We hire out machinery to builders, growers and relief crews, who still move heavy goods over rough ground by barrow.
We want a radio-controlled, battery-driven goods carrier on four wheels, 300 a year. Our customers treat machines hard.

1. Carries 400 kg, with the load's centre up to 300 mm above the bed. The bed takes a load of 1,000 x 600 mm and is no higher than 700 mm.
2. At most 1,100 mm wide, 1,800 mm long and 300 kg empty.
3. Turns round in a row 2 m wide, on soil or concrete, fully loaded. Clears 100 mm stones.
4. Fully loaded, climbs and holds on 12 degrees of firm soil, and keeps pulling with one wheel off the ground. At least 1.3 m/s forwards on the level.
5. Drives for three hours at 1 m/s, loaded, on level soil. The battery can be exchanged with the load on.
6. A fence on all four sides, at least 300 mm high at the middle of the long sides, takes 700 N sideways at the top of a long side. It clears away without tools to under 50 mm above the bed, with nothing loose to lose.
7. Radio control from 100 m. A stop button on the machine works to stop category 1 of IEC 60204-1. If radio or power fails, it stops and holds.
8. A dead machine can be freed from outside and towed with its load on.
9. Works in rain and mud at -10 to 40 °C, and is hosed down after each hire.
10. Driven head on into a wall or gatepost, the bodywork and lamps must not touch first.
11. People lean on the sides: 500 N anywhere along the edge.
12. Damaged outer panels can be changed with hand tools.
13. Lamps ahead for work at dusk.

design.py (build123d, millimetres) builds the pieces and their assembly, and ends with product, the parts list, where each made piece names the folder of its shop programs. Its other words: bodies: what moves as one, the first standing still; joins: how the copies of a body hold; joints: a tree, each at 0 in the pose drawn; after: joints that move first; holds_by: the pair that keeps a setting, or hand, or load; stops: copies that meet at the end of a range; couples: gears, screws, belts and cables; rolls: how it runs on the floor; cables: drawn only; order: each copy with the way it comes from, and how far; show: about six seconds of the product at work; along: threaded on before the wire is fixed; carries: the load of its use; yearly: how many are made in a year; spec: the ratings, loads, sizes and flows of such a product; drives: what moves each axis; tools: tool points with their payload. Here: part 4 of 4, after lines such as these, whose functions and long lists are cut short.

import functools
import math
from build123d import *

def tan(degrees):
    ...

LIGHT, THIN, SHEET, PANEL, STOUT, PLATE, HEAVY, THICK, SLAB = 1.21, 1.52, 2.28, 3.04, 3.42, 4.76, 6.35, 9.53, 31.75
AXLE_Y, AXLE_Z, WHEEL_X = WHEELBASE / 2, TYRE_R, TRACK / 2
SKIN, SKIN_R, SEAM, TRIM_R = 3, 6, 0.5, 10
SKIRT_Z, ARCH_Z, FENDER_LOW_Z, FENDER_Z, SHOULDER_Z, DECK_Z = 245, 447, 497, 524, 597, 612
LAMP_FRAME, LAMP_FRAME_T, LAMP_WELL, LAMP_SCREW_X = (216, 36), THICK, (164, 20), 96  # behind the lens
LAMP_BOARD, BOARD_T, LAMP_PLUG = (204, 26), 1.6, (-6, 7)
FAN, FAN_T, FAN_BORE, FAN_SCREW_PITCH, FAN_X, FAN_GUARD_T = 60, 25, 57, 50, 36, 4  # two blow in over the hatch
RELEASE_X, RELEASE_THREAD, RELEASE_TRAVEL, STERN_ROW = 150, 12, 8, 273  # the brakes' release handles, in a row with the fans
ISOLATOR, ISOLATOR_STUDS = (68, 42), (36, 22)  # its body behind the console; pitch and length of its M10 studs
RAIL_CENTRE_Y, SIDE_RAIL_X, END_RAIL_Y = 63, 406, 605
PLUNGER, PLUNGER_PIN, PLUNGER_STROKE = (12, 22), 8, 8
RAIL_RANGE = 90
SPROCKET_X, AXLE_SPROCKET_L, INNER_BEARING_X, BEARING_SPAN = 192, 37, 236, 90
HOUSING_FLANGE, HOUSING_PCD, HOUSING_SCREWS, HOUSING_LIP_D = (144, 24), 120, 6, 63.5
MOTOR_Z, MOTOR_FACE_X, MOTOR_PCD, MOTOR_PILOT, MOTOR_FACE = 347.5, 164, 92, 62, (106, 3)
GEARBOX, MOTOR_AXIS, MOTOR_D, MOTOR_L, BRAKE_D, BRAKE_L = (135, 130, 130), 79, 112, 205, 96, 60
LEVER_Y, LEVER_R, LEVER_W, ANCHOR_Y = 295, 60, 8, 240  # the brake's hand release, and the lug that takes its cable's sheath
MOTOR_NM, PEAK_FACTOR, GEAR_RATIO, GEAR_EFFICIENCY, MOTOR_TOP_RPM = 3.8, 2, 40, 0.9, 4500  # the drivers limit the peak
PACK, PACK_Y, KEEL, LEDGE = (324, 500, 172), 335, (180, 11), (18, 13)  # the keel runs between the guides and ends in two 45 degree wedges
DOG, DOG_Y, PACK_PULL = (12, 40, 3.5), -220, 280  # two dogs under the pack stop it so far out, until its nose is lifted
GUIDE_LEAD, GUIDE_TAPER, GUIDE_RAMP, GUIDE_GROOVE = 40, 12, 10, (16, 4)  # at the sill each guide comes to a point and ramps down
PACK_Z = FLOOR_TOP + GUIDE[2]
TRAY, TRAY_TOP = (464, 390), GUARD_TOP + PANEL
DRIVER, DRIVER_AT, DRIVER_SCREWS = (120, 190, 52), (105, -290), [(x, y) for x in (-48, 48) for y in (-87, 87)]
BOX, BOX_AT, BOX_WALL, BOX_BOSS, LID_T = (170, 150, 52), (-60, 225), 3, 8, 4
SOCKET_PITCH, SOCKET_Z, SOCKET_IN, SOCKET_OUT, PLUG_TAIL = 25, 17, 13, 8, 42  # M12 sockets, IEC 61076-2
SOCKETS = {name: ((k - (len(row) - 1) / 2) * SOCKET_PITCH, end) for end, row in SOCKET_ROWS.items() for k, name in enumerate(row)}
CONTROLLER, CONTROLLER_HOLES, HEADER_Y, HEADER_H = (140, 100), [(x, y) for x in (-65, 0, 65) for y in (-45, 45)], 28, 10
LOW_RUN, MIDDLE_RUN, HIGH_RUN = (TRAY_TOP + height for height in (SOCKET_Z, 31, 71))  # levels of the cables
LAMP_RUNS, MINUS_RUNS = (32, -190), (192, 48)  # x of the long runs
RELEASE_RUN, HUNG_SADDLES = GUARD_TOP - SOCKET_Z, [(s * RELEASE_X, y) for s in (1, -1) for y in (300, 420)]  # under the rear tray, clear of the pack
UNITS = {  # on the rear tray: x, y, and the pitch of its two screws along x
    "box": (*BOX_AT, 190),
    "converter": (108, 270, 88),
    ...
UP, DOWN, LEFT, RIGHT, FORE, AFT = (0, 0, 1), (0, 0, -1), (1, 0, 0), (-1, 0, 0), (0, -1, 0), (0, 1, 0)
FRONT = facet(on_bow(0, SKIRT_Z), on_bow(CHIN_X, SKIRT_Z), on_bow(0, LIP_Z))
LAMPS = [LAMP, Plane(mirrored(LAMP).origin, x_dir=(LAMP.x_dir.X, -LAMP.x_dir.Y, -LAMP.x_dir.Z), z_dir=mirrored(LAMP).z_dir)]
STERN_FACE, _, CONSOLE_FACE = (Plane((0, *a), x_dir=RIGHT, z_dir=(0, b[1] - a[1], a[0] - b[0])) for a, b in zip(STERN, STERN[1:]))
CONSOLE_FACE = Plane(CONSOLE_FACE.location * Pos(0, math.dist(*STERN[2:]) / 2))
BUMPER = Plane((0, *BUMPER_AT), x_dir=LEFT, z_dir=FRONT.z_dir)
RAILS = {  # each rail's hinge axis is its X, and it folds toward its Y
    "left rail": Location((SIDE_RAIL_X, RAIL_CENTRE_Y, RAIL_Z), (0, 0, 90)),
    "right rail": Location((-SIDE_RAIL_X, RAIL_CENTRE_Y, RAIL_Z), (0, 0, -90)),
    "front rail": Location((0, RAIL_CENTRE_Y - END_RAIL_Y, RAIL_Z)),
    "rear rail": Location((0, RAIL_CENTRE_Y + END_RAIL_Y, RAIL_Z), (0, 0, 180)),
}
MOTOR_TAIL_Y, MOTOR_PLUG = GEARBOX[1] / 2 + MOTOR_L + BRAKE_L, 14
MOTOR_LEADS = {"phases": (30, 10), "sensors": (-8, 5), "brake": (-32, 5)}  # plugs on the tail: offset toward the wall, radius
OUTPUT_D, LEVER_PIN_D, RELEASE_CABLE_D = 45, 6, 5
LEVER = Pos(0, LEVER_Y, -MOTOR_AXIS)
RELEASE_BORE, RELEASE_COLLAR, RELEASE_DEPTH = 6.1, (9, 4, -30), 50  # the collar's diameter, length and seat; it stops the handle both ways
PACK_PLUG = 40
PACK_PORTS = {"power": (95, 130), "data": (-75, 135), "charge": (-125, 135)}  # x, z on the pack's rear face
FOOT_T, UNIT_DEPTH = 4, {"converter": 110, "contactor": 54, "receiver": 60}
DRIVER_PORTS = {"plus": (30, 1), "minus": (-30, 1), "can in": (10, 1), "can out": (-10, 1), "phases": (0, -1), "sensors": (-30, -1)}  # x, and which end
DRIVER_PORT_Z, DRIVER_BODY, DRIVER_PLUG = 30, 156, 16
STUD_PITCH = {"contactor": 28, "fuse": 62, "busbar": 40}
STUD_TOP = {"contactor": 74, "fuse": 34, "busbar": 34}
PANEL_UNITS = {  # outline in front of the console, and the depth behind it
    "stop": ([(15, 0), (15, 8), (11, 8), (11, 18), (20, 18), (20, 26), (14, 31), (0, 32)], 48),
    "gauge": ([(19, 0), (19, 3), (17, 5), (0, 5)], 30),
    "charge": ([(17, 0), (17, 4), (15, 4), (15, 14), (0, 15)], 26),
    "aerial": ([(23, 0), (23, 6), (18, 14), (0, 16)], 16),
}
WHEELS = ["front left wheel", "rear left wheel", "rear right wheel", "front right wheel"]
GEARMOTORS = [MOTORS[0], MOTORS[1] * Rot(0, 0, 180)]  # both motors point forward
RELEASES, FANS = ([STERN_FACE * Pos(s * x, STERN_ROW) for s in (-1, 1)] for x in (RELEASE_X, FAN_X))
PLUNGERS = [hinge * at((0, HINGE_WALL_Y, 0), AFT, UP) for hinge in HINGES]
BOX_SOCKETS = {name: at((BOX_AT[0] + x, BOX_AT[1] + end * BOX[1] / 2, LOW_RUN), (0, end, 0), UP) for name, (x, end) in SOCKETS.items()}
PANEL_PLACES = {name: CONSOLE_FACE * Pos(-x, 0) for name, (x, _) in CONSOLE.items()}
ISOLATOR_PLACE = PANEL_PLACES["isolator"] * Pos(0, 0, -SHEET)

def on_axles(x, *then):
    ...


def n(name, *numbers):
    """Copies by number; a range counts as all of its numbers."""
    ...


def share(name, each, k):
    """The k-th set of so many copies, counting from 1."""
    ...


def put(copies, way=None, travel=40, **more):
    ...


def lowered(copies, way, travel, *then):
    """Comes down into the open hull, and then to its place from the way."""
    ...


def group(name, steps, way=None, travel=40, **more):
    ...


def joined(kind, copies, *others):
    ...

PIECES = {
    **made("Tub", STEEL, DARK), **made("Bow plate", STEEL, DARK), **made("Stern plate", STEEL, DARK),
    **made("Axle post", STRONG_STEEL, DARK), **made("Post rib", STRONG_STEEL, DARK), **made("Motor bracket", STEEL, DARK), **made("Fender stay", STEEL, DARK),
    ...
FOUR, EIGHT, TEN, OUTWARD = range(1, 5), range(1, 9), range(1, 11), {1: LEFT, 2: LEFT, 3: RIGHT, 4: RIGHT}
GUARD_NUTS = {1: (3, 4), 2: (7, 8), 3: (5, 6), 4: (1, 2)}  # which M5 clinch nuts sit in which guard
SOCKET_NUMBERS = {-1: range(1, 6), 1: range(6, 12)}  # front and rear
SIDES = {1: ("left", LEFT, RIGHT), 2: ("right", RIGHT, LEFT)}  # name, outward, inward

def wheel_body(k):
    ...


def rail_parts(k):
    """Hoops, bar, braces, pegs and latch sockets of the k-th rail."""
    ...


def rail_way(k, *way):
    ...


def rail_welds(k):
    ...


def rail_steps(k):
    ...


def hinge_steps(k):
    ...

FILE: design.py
def post_steps(k):
    back, (*_, top) = [-v for v in OUTWARD[k]], share("Post rib", 3, k)
    rib = group(f"top rib {k}", [put([top]), put(n("Rib nut", k), DOWN, 8)], back, 50)
    return group(f"post {k}", [put(n("Axle post", k)), put(share("Post rib", 3, k)[:2], back, 50), *rib], back, 50)


def axle_steps(k):
    out = OUTWARD[k]
    back = [-v for v in out]
    (inner_a, inner_b), (outer_a, outer_b), washers, nuts = (share(name, 2, k) for name in ("Bearing inner ring", "Bearing outer ring", "Axle washer", "Axle locknut"))
    upper_keys, lower_keys = zip(share("Sprocket key", 2, k), share("Hub key", 2, k))
    unit = [
        put(n("Bearing housing", k)), put(n("Housing O-ring", k), back, 70), put([inner_a, outer_a], out, 130), put(n("Bearing spacer", k), out, 120),
        put([inner_b, outer_b], out), put(n("Circlip", k), out), put(n("Axle seal", k), out), put(n("Axle shaft", k), out, 190),
        put(n("Sprocket spacer", k), back, 70), put(n("Mud slinger", k), out, 60), put(list(upper_keys), UP, 15), put(list(lower_keys), DOWN, 15),
        put(n("Hub", k), out, 60), put(washers[1:], out, 20), put(nuts[1:], out, 20),
    ]
    return [
        *group(f"axle {k}", unit, out, 130), lowered(share("Housing screw", HOUSING_SCREWS, k), back, 140), lowered(n("Axle sprocket", k), back, 70),
        lowered(washers[:1], back, 40), lowered(nuts[:1], back, 40),
    ]


def drive_steps(k):
    side, out, back = SIDES[k]
    upper_key, lower_key = share("Drive key", 2, k)
    motor = [
        put(n("Gearmotor", k) + n("Gearmotor shaft", k) + n("Brake lever", k)), put(n("Motor plate", k), out, 70), put(share("Gearmotor screw", 4, k), out, 70),
        put([upper_key], UP, 15), put([lower_key], DOWN, 15),
    ]
    return [
        *group(f"{side} gearmotor", motor, path=[[0, 0, 30], [55 * back[0], 0, 0], [0, 0, 320]]),
        *(put(share("Plate washer", 4, k)[j::2], path=[[20 * out[0], 0, 0], [0, s * 12 * out[0], 0], [110 * out[0], 0, 0]]) for j, s in ((0, -1), (1, 1))), put(share("Plate screw", 4, k), out, 130),
        put(n("Jack screw", k), UP, 60), put(n("Drive sprocket", k), out, 120), put(n("End washer", k), out, 60), put(n("End screw", k), out, 80),
    ]


CONSOLE_OUT, STERN_OUT, NOSE_OUT = tuple(CONSOLE_FACE.z_dir), tuple(STERN_FACE.z_dir), tuple(FRONT.z_dir)
CONSOLE_IN, STERN_IN, NOSE_IN = tuple(-CONSOLE_FACE.z_dir), tuple(-STERN_FACE.z_dir), tuple(-FRONT.z_dir)
PANEL_NUTS = ["Panel nut M24-1", "Panel nut M22-1", "Panel nut M30-1", "Panel nut M12-1"]
TRAY_SADDLES, UNDER_SADDLES = n("Cable saddle", range(7, 10)) + n("Tall cable saddle", FOUR), n("Cable saddle", range(10, 14))
# Screws in tapped metal carry a dry locking and sealing patch: liquid threadlocker would crack the ABS. The wheel bolts are drawn to 85 N m.
ORDER = [
    put(["Tub-1"]), lowered(share("Clinch nut M6", 8, 1), RIGHT, 20), lowered(share("Clinch nut M6", 8, 2), LEFT, 20),
    put(n("Floor stud", range(1, 17)), DOWN, 20),
    *(step for k, (_, out, back) in SIDES.items() for step in (
        put(share("Post foot", 2, k), path=[[0, 0, 20], [50 * back[0], 0, 0], [0, 0, 500]]), *post_steps(2 * k - 1), *post_steps(2 * k), put(n("Bumper block", k), back, 50),
        put(n("Motor bracket", k), back, 50), put(share("Fender stay", 2, k), out, 50))),
    put(["Bow plate-1"], FORE, 200),
    *group("stern", [put(["Stern plate-1"]), put(n("Hatch nut", TEN), STERN_IN, 100)], AFT, 100),
    put(["Rear beam-1"], UP, 60), put(["Beam end-1"], LEFT), put(["Beam end-2"], RIGHT),
    put(share("Clinch nut M6", 8, 3), DOWN, 8), put(n("Drain valve", FOUR), DOWN, 10),  # the deck's nuts are squeezed in once the jig has drilled the welded hull
    *(step for k in FOUR for step in axle_steps(k)),
    lowered(n("Battery guide", 1, 2), UP, 20, [0, -60, 0]), *group("front clamp", [put(["Battery clamp-1"]), put(["Clamp pad-1"], (0, 1, -1), 10)], UP, 500), put(n("Locknut M6", range(9, 15)), UP, 500),
    *drive_steps(1), *drive_steps(2), put(n("Chain", FOUR), in_place="threaded"),  # laid on from the open bay, and closed by their connecting links
    *(step for k in FOUR for step in group(f"guard {k}", [put(n("Chain guard", k)), put(n("Clinch nut M5", *GUARD_NUTS[k]), DOWN, 8)], UP, 450)), put(n("Locknut M6", EIGHT), UP, 500),
    lowered(["Isolator-1"], CONSOLE_IN, 35, [0, -150, 0]), put(n("Isolator screw", FOUR), CONSOLE_OUT, 15),
    put(["Stop button-1", "Battery gauge-1", "Charge socket-1", "Aerial-1"], CONSOLE_OUT, 60), lowered(PANEL_NUTS, CONSOLE_IN, 50, [0, -150, 0]),
    *(put(n("Release sleeve", k) + n("Release handle", k), STERN_OUT, 70) for k in SIDES), lowered(n("Panel nut M12", 2, 3), STERN_IN, 200),
    lowered(n("Fan", 1, 2), STERN_IN, 150), put(n("Fan guard", 1, 2), STERN_OUT, 20), put(n("Fan screw", EIGHT), STERN_OUT, 50), lowered(n("Locknut M4", EIGHT), STERN_IN, 150),
    put(["Battery pack-1"], path=[[0, PACK_PULL - 1, 0], [0, 0, GUIDE_GROOVE[1]], [0, 400, 0]]),
    *group("rear clamp", [put(["Battery clamp-2"]), put(["Clamp pad-2"], (0, -1, -1), 10)], UP, 30), put(n("Locknut M6", 15, 16), UP, 20),
    *group("driver tray", [put(["Driver tray-1"]), put(n("Clinch nut M5", range(9, 17)), DOWN, 8), put(n("Motor driver", 1, 2) + n("Cable saddle", range(1, 7)), UP),
                           put(n("Screw M5", range(9, 17)), UP, 20)], UP, 200),
    *group("electrics tray", [
        put(["Electrics tray-1"]), put(n("Clinch nut M5", range(17, 29)), DOWN, 8),
        *group("control box", [put(["Control box-1"]), *(step for end, row in SOCKET_NUMBERS.items() for step in (lowered(n("Panel socket", row), (0, -end, 0), 12), put(n("Socket nut", row), (0, end, 0), 15))),
                               put(["Controller board-1"], UP, 60), put(n("Board screw", range(1, 7)), UP, 50), put(["Control box lid-1"], UP), put(n("Lid screw", FOUR), UP, 20)], UP),
        put(["Converter-1", "Contactor-1", "Main fuse-1", "Minus busbar-1", "Radio receiver-1", *TRAY_SADDLES], UP), put(UNDER_SADDLES, DOWN),
        put(n("Screw M5", range(17, 29)), UP, 20)], UP, 200),
    put(n("Screw M5", EIGHT), UP, 20), put(n("Tray washer", FOUR), UP, 20), put(n("Tray screw", FOUR), UP, 25),
    *(put(n("Lead plug", row), (0, end, 0), 15) for end, row in SOCKET_NUMBERS.items()),
    *group("hatch", [put(["Hatch-1"]), put(["Hatch gasket-1", *n("Hatch spacer", TEN)], STERN_IN, 10)], STERN_OUT), put(n("Hatch screw", TEN), STERN_OUT, 15),
    *(step for k, (side, out, _) in SIDES.items() for step in (put([f"{side.title()} flank-1"], out, 180), put(n("Side pod", k), out), put(share("Flank sleeve", 2, k) + share("Pod sleeve", 4, k), out, 25),
      put(share("Skin washer", 8, k), out, 25), put(share("Flank screw", 4, k) + share("Pod screw", 4, k), out, 25))),
    *group("nose", [
        put(["Nose-1"]), put(n("Bonding stud", FOUR), NOSE_IN, 20), put(["Hood brace-1"], AFT), put(["Hood gutter-1"], AFT),
        *(step for k, lamp in enumerate(LAMPS, 1) for step in (
            put(n("Lamp frame", k), -lamp.z_dir, 20), put(n("Lamp lens", k), lamp.z_dir, 10), put(n("Lamp board", k), -lamp.z_dir, 15), put(share("Lamp screw", 2, k), -lamp.z_dir, 15)))], NOSE_OUT, 150),
    *(lowered(copies[row::2], NOSE_IN, 20, [0, aft, 0]) for copies in (n("Washer M6", FOUR), n("Locknut M6", range(17, 21))) for row, aft in enumerate((125, 145))),
    put(["Left seam bead-1", "Right seam bead-1"], in_place="poured"),
    *group("bumper", [put(["Bumper hoop-1"]), put(["Bumper bar-1"], -BUMPER.y_dir, 190), put(n("Bumper bracket", 1, 2), AFT),
                      put(n("Tube plug", 1, 2), -BUMPER.y_dir, 20)], FORE, 220),
    *(lowered(n("Bumper screw", k), way, 40, [0, 30, 0]) for k, way in ((2, RIGHT), (1, RIGHT), (4, LEFT), (3, LEFT))),
    put(["Deck seal-1"], UP),
    *group("deck", [
        put(["Deck-1"]), put(n("Side beam", 1, 2), DOWN), put(n("Crossbeam", FOUR), DOWN, 50),
        put(n("Hinge sole", EIGHT) + n("Rail rest", EIGHT), UP, 10), put(n("Rail pad", range(1, 13)), UP, 10),
        *(step for k in FOUR for step in rail_steps(k)), *(step for k in EIGHT for step in hinge_steps(k)), put(n("Hinge screw", range(1, 17)), DOWN, 60),
        put(["Hood seal-1", *n("Side seal", 1, 2)], DOWN, 10)], UP, 100),
    put(n("Deck washer", EIGHT), UP, 60), put(n("Deck screw", EIGHT), UP, 60), put(n("Hole plug", TEN), UP, 15),
    *(step for k, out in OUTWARD.items() for step in (put(n("Rim", k) + n("Tyre", k), out, 180), put(share("Wheel washer", 4, k), out, 90),
      put(share("Wheel bolt", 4, k), out, 90), put(n("Wheel cover", k), out, 60), *(put(n(f"Cover {name}", k), out, 60) for name in ("washer", "screw", "cap")))),
]
JOINS = [
    *joined("weld", ["Bow plate-1", "Stern plate-1", "Rear beam-1", *n("Axle post", FOUR), *n("Post foot", FOUR), *n("Motor bracket", 1, 2), *n("Fender stay", FOUR), *n("Bumper block", 1, 2)], "Tub-1"),  # MIG
    *(join for k in SIDES for join in joined("weld", share("Axle post", 2, k), f"Motor bracket-{k}")), *([f"Axle post-{k}", f"Post foot-{k}", "weld"] for k in FOUR),
    *(join for k in FOUR for join in (*joined("weld", share("Post rib", 3, k), f"Axle post-{k}"), [f"Rib nut-{k}", f"Post rib-{3 * k}", "press"])),
    *joined("weld", [*n("Beam end", 1, 2), "Stern plate-1"], "Rear beam-1"),
    *joined("weld", n("Crossbeam", FOUR), "Deck-1", *n("Side beam", 1, 2)), *joined("weld", n("Side beam", 1, 2), "Deck-1"),  # stitched from below
    *joined("weld", ["Bumper bar-1", *n("Bumper bracket", 1, 2)], "Bumper hoop-1"), *(weld for k in FOUR for weld in rail_welds(k)),
    *joined("press", n("Clinch nut M6", range(1, 25)) + n("Floor stud", range(1, 17)), "Tub-1"), *joined("press", n("Hatch nut", TEN), "Stern plate-1"),
    *(join for k in FOUR for join in joined("press", n("Clinch nut M5", *GUARD_NUTS[k]), f"Chain guard-{k}")),
    *joined("press", n("Clinch nut M5", range(9, 17)), "Driver tray-1"), *joined("press", n("Clinch nut M5", range(17, 29)), "Electrics tray-1"),
    *(join for k in FOUR for join in (
        [f"Axle seal-{k}", f"Bearing housing-{k}", "press"], *joined("press", share("Bearing inner ring", 2, k) + n("Hub", k), f"Axle shaft-{k}"),
        [f"Cover cap-{k}", f"Wheel cover-{k}", "press"])),
    *joined("glue", [*n("Bonding stud", FOUR), *n("Lamp frame", 1, 2), "Hood brace-1", "Hood gutter-1"], "Nose-1"), ["Hood gutter-1", "Hood brace-1", "glue"],
    *([f"Lamp lens-{k}", f"Lamp frame-{k}", "glue"] for k in (1, 2)),
    *(join for side in ("Left", "Right") for join in joined("glue", [f"{side} seam bead-1"], "Nose-1", f"{side} flank-1")),  # against the wheels' spray
    *joined("glue", n("Rail rest", EIGHT) + n("Rail pad", range(1, 13)) + n("Side seal", 1, 2) + ["Hood seal-1"], "Deck-1"),
    *joined("glue", ["Hatch gasket-1", *n("Hatch spacer", TEN)], "Hatch-1"), *([f"Clamp pad-{k}", f"Battery clamp-{k}", "glue"] for k in (1, 2)),
    *joined("glue", n("Cable saddle", range(1, 7)), "Driver tray-1"), *joined("glue", TRAY_SADDLES + UNDER_SADDLES, "Electrics tray-1"),
    *joined("snap", n("Drain valve", FOUR), "Tub-1"),
    *joined("snap", n("Hole plug", TEN), "Deck-1"), *joined("press", n("Tube plug", 1, 2), "Bumper hoop-1"), ["Deck seal-1", "Rear beam-1", "glue"],
]


def lead(d, colour, *corners):
    """A cable along straight runs, bent at 3.5 diameters."""
    corners = [Vector(*corner) for corner in corners]
    ways = [(b - a).normalized() for a, b in zip(corners, corners[1:])]
    points = [(corners[0], ways[0])]
    for corner, before, after in zip(corners[1:], ways, ways[1:]):
        reach = 3.5 * d * tan(before.get_angle(after) / 2)
        points += [(corner - before * reach, before), (corner + after * reach, after)]
    through = [["hull", [round(v, 2) for v in point], [round(v, 4) for v in way]] for point, way in [*points, (corners[-1], ways[-1])]]
    return {"d": d, "finish": f"{colour} rubber", "through": through}


def leaving(point, way, straight):
    """An end of a cable, and the corner after its first straight run."""
    return [Vector(*point), Vector(*point) + Vector(*way) * straight]


def on_stud(name, which, way, straight):
    x, y, _ = UNITS[name]
    return leaving(Vector(x + which * STUD_PITCH[name] / 2, y, TRAY_TOP + STUD_TOP[name] - 3) + Vector(*way) * 4, way, straight)


def on_pack(name, x=0):
    return leaving((PACK_PORTS[name][0] + x, PACK_Y + PACK[1] / 2 + PACK_PLUG, PACK_Z + PACK_PORTS[name][1]), AFT, 35)


def on_console(name, x=0):
    return leaving((PANEL_PLACES[name] * Pos(-x, 0, -PANEL_UNITS[name][1])).position, CONSOLE_IN, 55)


def on_isolator(which, straight):
    pitch, length = ISOLATOR_STUDS
    return leaving((ISOLATOR_PLACE * Pos(-which * pitch / 2, 5, 5 - ISOLATOR[1] - length)).position, CONSOLE_FACE.y_dir, straight)


def on_driver(side, name, straight):
    x, end = DRIVER_PORTS[name]
    return leaving((side * DRIVER_AT[0] + x, DRIVER_AT[1] + end * (DRIVER_BODY / 2 + DRIVER_PLUG), TRAY_TOP + DRIVER_PORT_Z), (0, end, 0), straight)


def on_motor(side, name, straight):
    return leaving((side * (MOTOR_FACE_X - MOTOR_AXIS + MOTOR_LEADS[name][0]), -MOTOR_TAIL_Y - MOTOR_PLUG, MOTOR_Z), FORE, straight)


def on_box(name, straight):
    return leaving((BOX_SOCKETS[name] * Pos(0, 0, PLUG_TAIL)).position, (0, SOCKETS[name][1], 0), straight)


def on_fan(k, up, straight):
    return leaving((FANS[k] * Pos(0, up, -SHEET - FAN_T)).position, STERN_IN, straight)


def on_unit(name, x, end, straight):
    return leaving((UNITS[name][0] + x, UNITS[name][1] + end * UNIT_DEPTH[name] / 2, LOW_RUN), (0, end, 0), straight)


def on_lamp(lamp):
    return leaving((lamp * Pos(0, LAMP_PLUG[0], -SKIN - LAMP_FRAME_T - BOARD_T - LAMP_PLUG[1])).position, -lamp.z_dir, 45)


def wire(d, colour, start, *corners_and_end):
    *corners, end = corners_and_end
    return lead(d, colour, *start, *corners, *end[::-1])


def pigtail(x, end):
    """Loops from a socket over to its upright header on the board."""
    ys = (BOX[1] / 2 - SOCKET_IN, CONTROLLER[1] / 2 + 1, CONTROLLER[1] / 2 + 1, HEADER_Y, HEADER_Y)
    zs = (SOCKET_Z, SOCKET_Z, BOX[2] - 6, BOX[2] - 6, BOX_WALL + BOX_BOSS + BOARD_T + HEADER_H)
    return lead(3, "white", *((BOX_AT[0] + x, BOX_AT[1] + end * y, TRAY_TOP + z) for y, z in zip(ys, zs)))


def release_cable(k):
    """From the brake's lever through its lug, between the gearboxes and under the rear tray to the handle."""
    side, out, _ = SIDES[k]
    x, tail = out[0] * (MOTOR_FACE_X - MOTOR_AXIS - LEVER_R), (RELEASES[k - 1] * Pos(0, 0, -RELEASE_DEPTH - RELEASE_TRAVEL)).position
    cable = wire(RELEASE_CABLE_D, "black", leaving((x, LEVER_W / 2 - LEVER_Y, MOTOR_Z), AFT, LEVER_Y + GEARBOX[1] / 2 + 10), (tail.X, 230, RELEASE_RUN),
                 leaving(tail, STERN_IN, (RELEASE_RUN - tail.Z) / STERN_IN[2]))
    cable["through"].insert(1, ["hull", [x, -ANCHOR_Y, MOTOR_Z], list(AFT)])
    cable["through"][0][0], cable["through"][-1][0] = f"{side} brake lever", f"{side} brake release"
    return cable


# Rails
#   60 V, 60 A rated, 120 A for seconds: battery pack > 100 A fuse > isolator > contactor > both motor drivers, all in 16 mm2; return by the minus busbar.
#   12 V, 10 A: converter, fed from the contactor's live stud through its own fuse > controller board, fused at 7 A.
#   RUN, 12 V, 20 mA: controller board > stop button's second contact > both drivers' quick-stop inputs, in the CAN lead. Without it they ramp to a standstill in 1 s.
#   SAFE, 12 V, 3 A: contactor coil and both brakes. A timer on the controller board drops it 1.5 s after the button's first contact opens.
#   ENABLE, 12 V, 20 mA: both drivers' enable inputs, in the CAN lead. A second timer drops it 1.5 s after RUN.
#   So the button stops by the ramp, and only then cuts the drives and sets the brakes: stop category 1 of IEC 60204-1.
#   5 V, 0.5 A, and 3.3 V, 0.1 A: regulators on the controller board, for the receiver, the processor and the tilt sensor.
# Loads and inputs
#   Left and right motor: its own driver, 30 A rated and limited to 60 A, by the 3 x 6 mm2 phase cable.
#   Its Hall sensors, winding thermistor and brake release switch: the eight-core cable to that driver, which cuts back when hot and stays off while the brake is freed by hand.
#   Left and right brake, 1.25 A each: outputs J9 and J8. Contactor coil, 0.5 A, and its auxiliary contact: J2. Lamps, 0.24 A each: J10 and J6. Fans, 0.7 A each: J11, looped through.
#   Stop button: J3. Receiver: J5, with its aerial on coax. Drivers: CAN, RUN and ENABLE on J7, looped through. Gauge and the pack's BMS: CAN on J4.
#   Charge socket: straight to the pack's protected charge port.
#   Both brakes, and nothing else, have Micro-Fit 3.0 plugs on the board and L-coded M12 plugs (IEC 61076-2-111) at the box's wall.
#   The contactor, and nothing else, has a JST VH plug on the board and a B-coded M12 plug (IEC 61076-2-101) at the wall. All three have SAFE on pin 1 and the coil's switch on pin 2
# Limits, which the tilt sensor keeps whichever way it faces or moves
#   Slope: 15 degrees with 400 kg centred up to 300 over the deck, which tips at 22.5; 20 degrees once the operator selects a load centred up to 150, which tips at 25.6.
#   Ramps: 0.5 m/s2 on the level, 0.2 m/s2 beyond 10 degrees.
#   Speed on the level, down slopes of 3 to 10 degrees, and down steeper ones: nose first 1.5, 1.0 and 0.6 m/s; stern first 0.8, 0.5 and 0.2 m/s.
#   Wheels locked dead would need 1.25 times these speeds or more to overturn it, so the brakes may close at once when the supply fails.
BUSBAR_LUG_X = UNITS["busbar"][0] + STUD_PITCH["busbar"] / 2 + 4

CABLES = [
    wire(8, "red", on_pack("power", 13), (108, 675, 380), on_stud("fuse", 1, AFT, 100)),
    wire(8, "red", on_stud("fuse", -1, AFT, 100), on_isolator(-1, 35)),
    wire(8, "red", on_isolator(1, 35), (195, 520, HIGH_RUN), on_stud("contactor", 1, LEFT, 59)),
    wire(8, "red", on_stud("contactor", -1, FORE, 85), on_driver(1, "plus", 95)),
    wire(8, "red", on_stud("contactor", -1, RIGHT, 35), (65, 60, HIGH_RUN), (-75, -90, HIGH_RUN), on_driver(-1, "plus", 50)),
    wire(8, "black", on_pack("power", -13), (82, 675, 380), (42, 560, MIDDLE_RUN), on_stud("busbar", -1, RIGHT, 39)),
    wire(8, "black", on_stud("busbar", 1, LEFT, MINUS_RUNS[0] - BUSBAR_LUG_X), (MINUS_RUNS[0], 105, MIDDLE_RUN), (75, -80, LOW_RUN), on_driver(1, "minus", 55)),
    wire(8, "black", on_stud("busbar", 1, FORE, 31), (MINUS_RUNS[1], 350, MIDDLE_RUN), (MINUS_RUNS[1], 60, MIDDLE_RUN), (-135, -80, MIDDLE_RUN), on_driver(-1, "minus", 0)[:1]),
    wire(3, "red", on_stud("contactor", 1, AFT, 40), on_unit("converter", 28, -1, 21)),
    wire(3, "black", on_stud("busbar", -1, FORE, 20), on_unit("converter", -20, 1, 12)),
    wire(6, "black", on_unit("converter", -30, 1, 39), on_box("supply", 22)),
    wire(5, "grey", on_box("contactor", 20), (-22.5, 362, HIGH_RUN), (36, 362, HIGH_RUN), (36, 196, HIGH_RUN), (36, 196, LOW_RUN), on_unit("contactor", 0, 1, 19)),
    wire(6, "grey", on_box("stop", 218), on_console("stop")),
    wire(5, "grey", on_box("fans", 198), on_fan(1, -7, 65)),
    wire(4, "grey", on_fan(1, 7, 15), on_fan(0, 7, 15)),
    wire(5, "grey", on_box("gauge", 218), on_console("gauge", -5)),
    wire(5, "grey", on_console("gauge", 5), (-55, 685, 370), on_pack("data")),
    wire(5, "grey", on_box("receiver", 20), on_unit("receiver", 0, -1, 20)),
    wire(3, "black", on_unit("receiver", 0, 1, 70), (-205, 640, LOW_RUN), on_console("aerial")),
    wire(8, "orange", on_console("charge"), on_pack("charge")),
    wire(5, "grey", on_box("drivers", 148), on_driver(-1, "can in", 45)),
    wire(5, "grey", on_driver(-1, "can out", 25), (-115, -171, HIGH_RUN + 10), (115, -171, HIGH_RUN + 10), on_driver(1, "can in", 25)),
    *(wire(14, "orange", on_driver(side, "phases", 156), on_motor(side, "phases", 196)) for side in (1, -1)),
    *(wire(6, "grey", on_driver(side, "sensors", 128), on_motor(side, "sensors", 168)) for side in (1, -1)),
    *(wire(5, "grey", on_box(name, run), (10 * side, -30, LOW_RUN), (10 * side, -70, MOTOR_Z), (10 * side, -384, MOTOR_Z), on_motor(side, "brake", 40))
      for side, name, run in ((1, "left brake", 68), (-1, "right brake", 88))),
    wire(5, "grey", on_box("left lamp", 18), (LAMP_RUNS[0], 30, LOW_RUN), (LAMP_RUNS[0], -510, LOW_RUN), (60, -570, 520), on_lamp(LAMPS[0])),
    wire(5, "grey", on_box("right lamp", 18), (-140, 30, LOW_RUN), (-140, -45, LOW_RUN), (LAMP_RUNS[1], -105, LOW_RUN), (LAMP_RUNS[1], -510, LOW_RUN), (LAMP_RUNS[1], -570, 520), on_lamp(LAMPS[1])),
    *(pigtail(x, end) for x, end in SOCKETS.values()),
    *(release_cable(k) for k in SIDES),
]

DRIVE_NM = MOTOR_NM * GEAR_RATIO * GEAR_EFFICIENCY
LEVER_RANGE = round(math.degrees(RELEASE_TRAVEL / LEVER_R), 1)
RAISED, FOLDED = ({rail: angle for rail in RAILS} for angle in (RAIL_RANGE, 0))
LATCHED, UNLATCHED = ({f"latch {k}": travel for k in EIGHT} for travel in (PLUNGER_STROKE, 0))

product = {
    "name": "All-terrain remote-controlled carrier, 400 kg",
    "yearly": 300,
    "pieces": PIECES,
    "bodies": {
        "hull": ["Tub-1"],
        **{wheel: wheel_body(k) for k, wheel in enumerate(WHEELS, 1)},
        **{f"{side} drive": [*n("Gearmotor shaft", k), *share("Drive key", 2, k), *n("Drive sprocket", k), *n("End washer", k), *n("End screw", k)] for k, (side, _, _) in SIDES.items()},
        **{rail: sum(rail_parts(k), []) for k, rail in enumerate(RAILS, 1)},
        **{f"{side} brake {what}": n(name, k) for k, (side, _, _) in SIDES.items() for what, name in (("release", "Release handle"), ("lever", "Brake lever"))},
        **{f"latch {k}": n("Plunger pin", k) for k in EIGHT},
    },
    "joins": JOINS,
    "joints": [
        *({"name": f"{side} drive", "type": "hinge", "on": "hull", "moves": f"{side} drive", "at": [out[0] * SPROCKET_X, 0, MOTOR_Z], "axis": LEFT} for side, out, _ in SIDES.values()),
        *({"name": wheel, "type": "hinge", "on": "hull", "moves": wheel, "at": list(place.position), "axis": LEFT} for wheel, place in zip(WHEELS, on_axles(WHEEL_X))),
        *({"name": rail, "type": "hinge", "on": "hull", "moves": rail, "at": list(place.position), "axis": rail_way(k, 1, 0, 0), "range": [0, RAIL_RANGE],
           "holds_by": [f"Rail pad-{min(4 * k, 4 + 2 * k)}", rail_parts(k)[0][1]]} for k, (rail, place) in enumerate(RAILS.items(), 1)),
        *({"name": f"{side} brake release", "type": "slide", "on": "hull", "moves": f"{side} brake release", "at": list(RELEASES[k - 1].position), "axis": STERN_OUT,
           "range": [0, RELEASE_TRAVEL], "holds_by": [f"Release handle-{k}", f"Release sleeve-{k}"]} for k, (side, _, _) in SIDES.items()),
        *({"name": f"{side} brake lever", "type": "hinge", "on": "hull", "moves": f"{side} brake lever", "at": list((GEARMOTORS[k - 1] * LEVER).position), "axis": [0, 0, back[0]],
           "range": [0, LEVER_RANGE]} for k, (side, _, back) in SIDES.items()),
        *({"name": f"latch {k}", "type": "slide", "on": "hull", "moves": f"latch {k}", "at": list(plunger.position), "axis": rail_way((k + 1) // 2, 0, -1, 0), "range": [0, PLUNGER_STROKE],
           "after": {list(RAILS)[(k - 1) // 2]: RAIL_RANGE}, "holds_by": [f"Plunger pin-{k}", f"Plunger-{k}"]} for k, plunger in enumerate(PLUNGERS, 1)),
    ],
    "stops": [stop for k, rail in enumerate(RAILS, 1) for stop in (
        {"joint": rail, "at": 0, "between": [rail_parts(k)[0][1], f"Rail rest-{2 * k}"]},
        {"joint": rail, "at": RAIL_RANGE, "between": [f"Stop peg-{4 * k}", f"Hinge block-{2 * k}"]})],
    "couples": [
        *({"follows": wheel, "drive": "left drive" if k < 3 else "right drive", "between": [f"Axle sprocket-{k}", f"Drive sprocket-{(k + 1) // 2}"], "belt": f"Chain-{k}"} for k, wheel in enumerate(WHEELS, 1)),
        *({"follows": f"{side} brake lever", "drive": f"{side} brake release", "ratio": LEVER_RANGE / RELEASE_TRAVEL, "cable": True} for side, _, _ in SIDES.values()),
    ],
    "drives": [{"joint": f"{side} drive", "by": [f"Gearmotor-{k}", f"Gearmotor shaft-{k}"], "rated": round(DRIVE_NM, 1), "peak": round(PEAK_FACTOR * DRIVE_NM, 1), "speed": 6 * MOTOR_TOP_RPM / GEAR_RATIO, "brake": True} for k, (side, _, _) in SIDES.items()],
    "rolls": {"along": FORE, "wheels": [[wheel, f"Tyre-{k}"] for k, wheel in enumerate(WHEELS, 1)], "driven_by": WHEELS[0]},
    "tools": [{"on": "Deck-1", "at": [0, RAIL_CENTRE_Y, DECK_Z], "payload_kg": 400}],
    "carries": [{"on": ["Deck-1"], "newtons": 3924}],
    "cables": CABLES,
    "order": ORDER,
    "show": [
        {"move": RAISED, "seconds": 1.2},
        {"move": LATCHED, "seconds": 0.2},
        {"light": True, "seconds": 0.4},
        {"move": {"left drive": 720, "right drive": 720}, "seconds": 2},
        {"move": {"left drive": 0, "right drive": 0}, "seconds": 1.5},
        {"move": UNLATCHED, "seconds": 0.2},
        {"move": FOLDED, "seconds": 1},
    ],
    "spec": {
        "grams": 220000,
        "volts": 60,
        "watts": 2400,
        "loads": [{"joint": "left rail", "newtons": 700}, {"joint": "left drive", "newton_metres": round(DRIVE_NM, 1)}],
    },
}
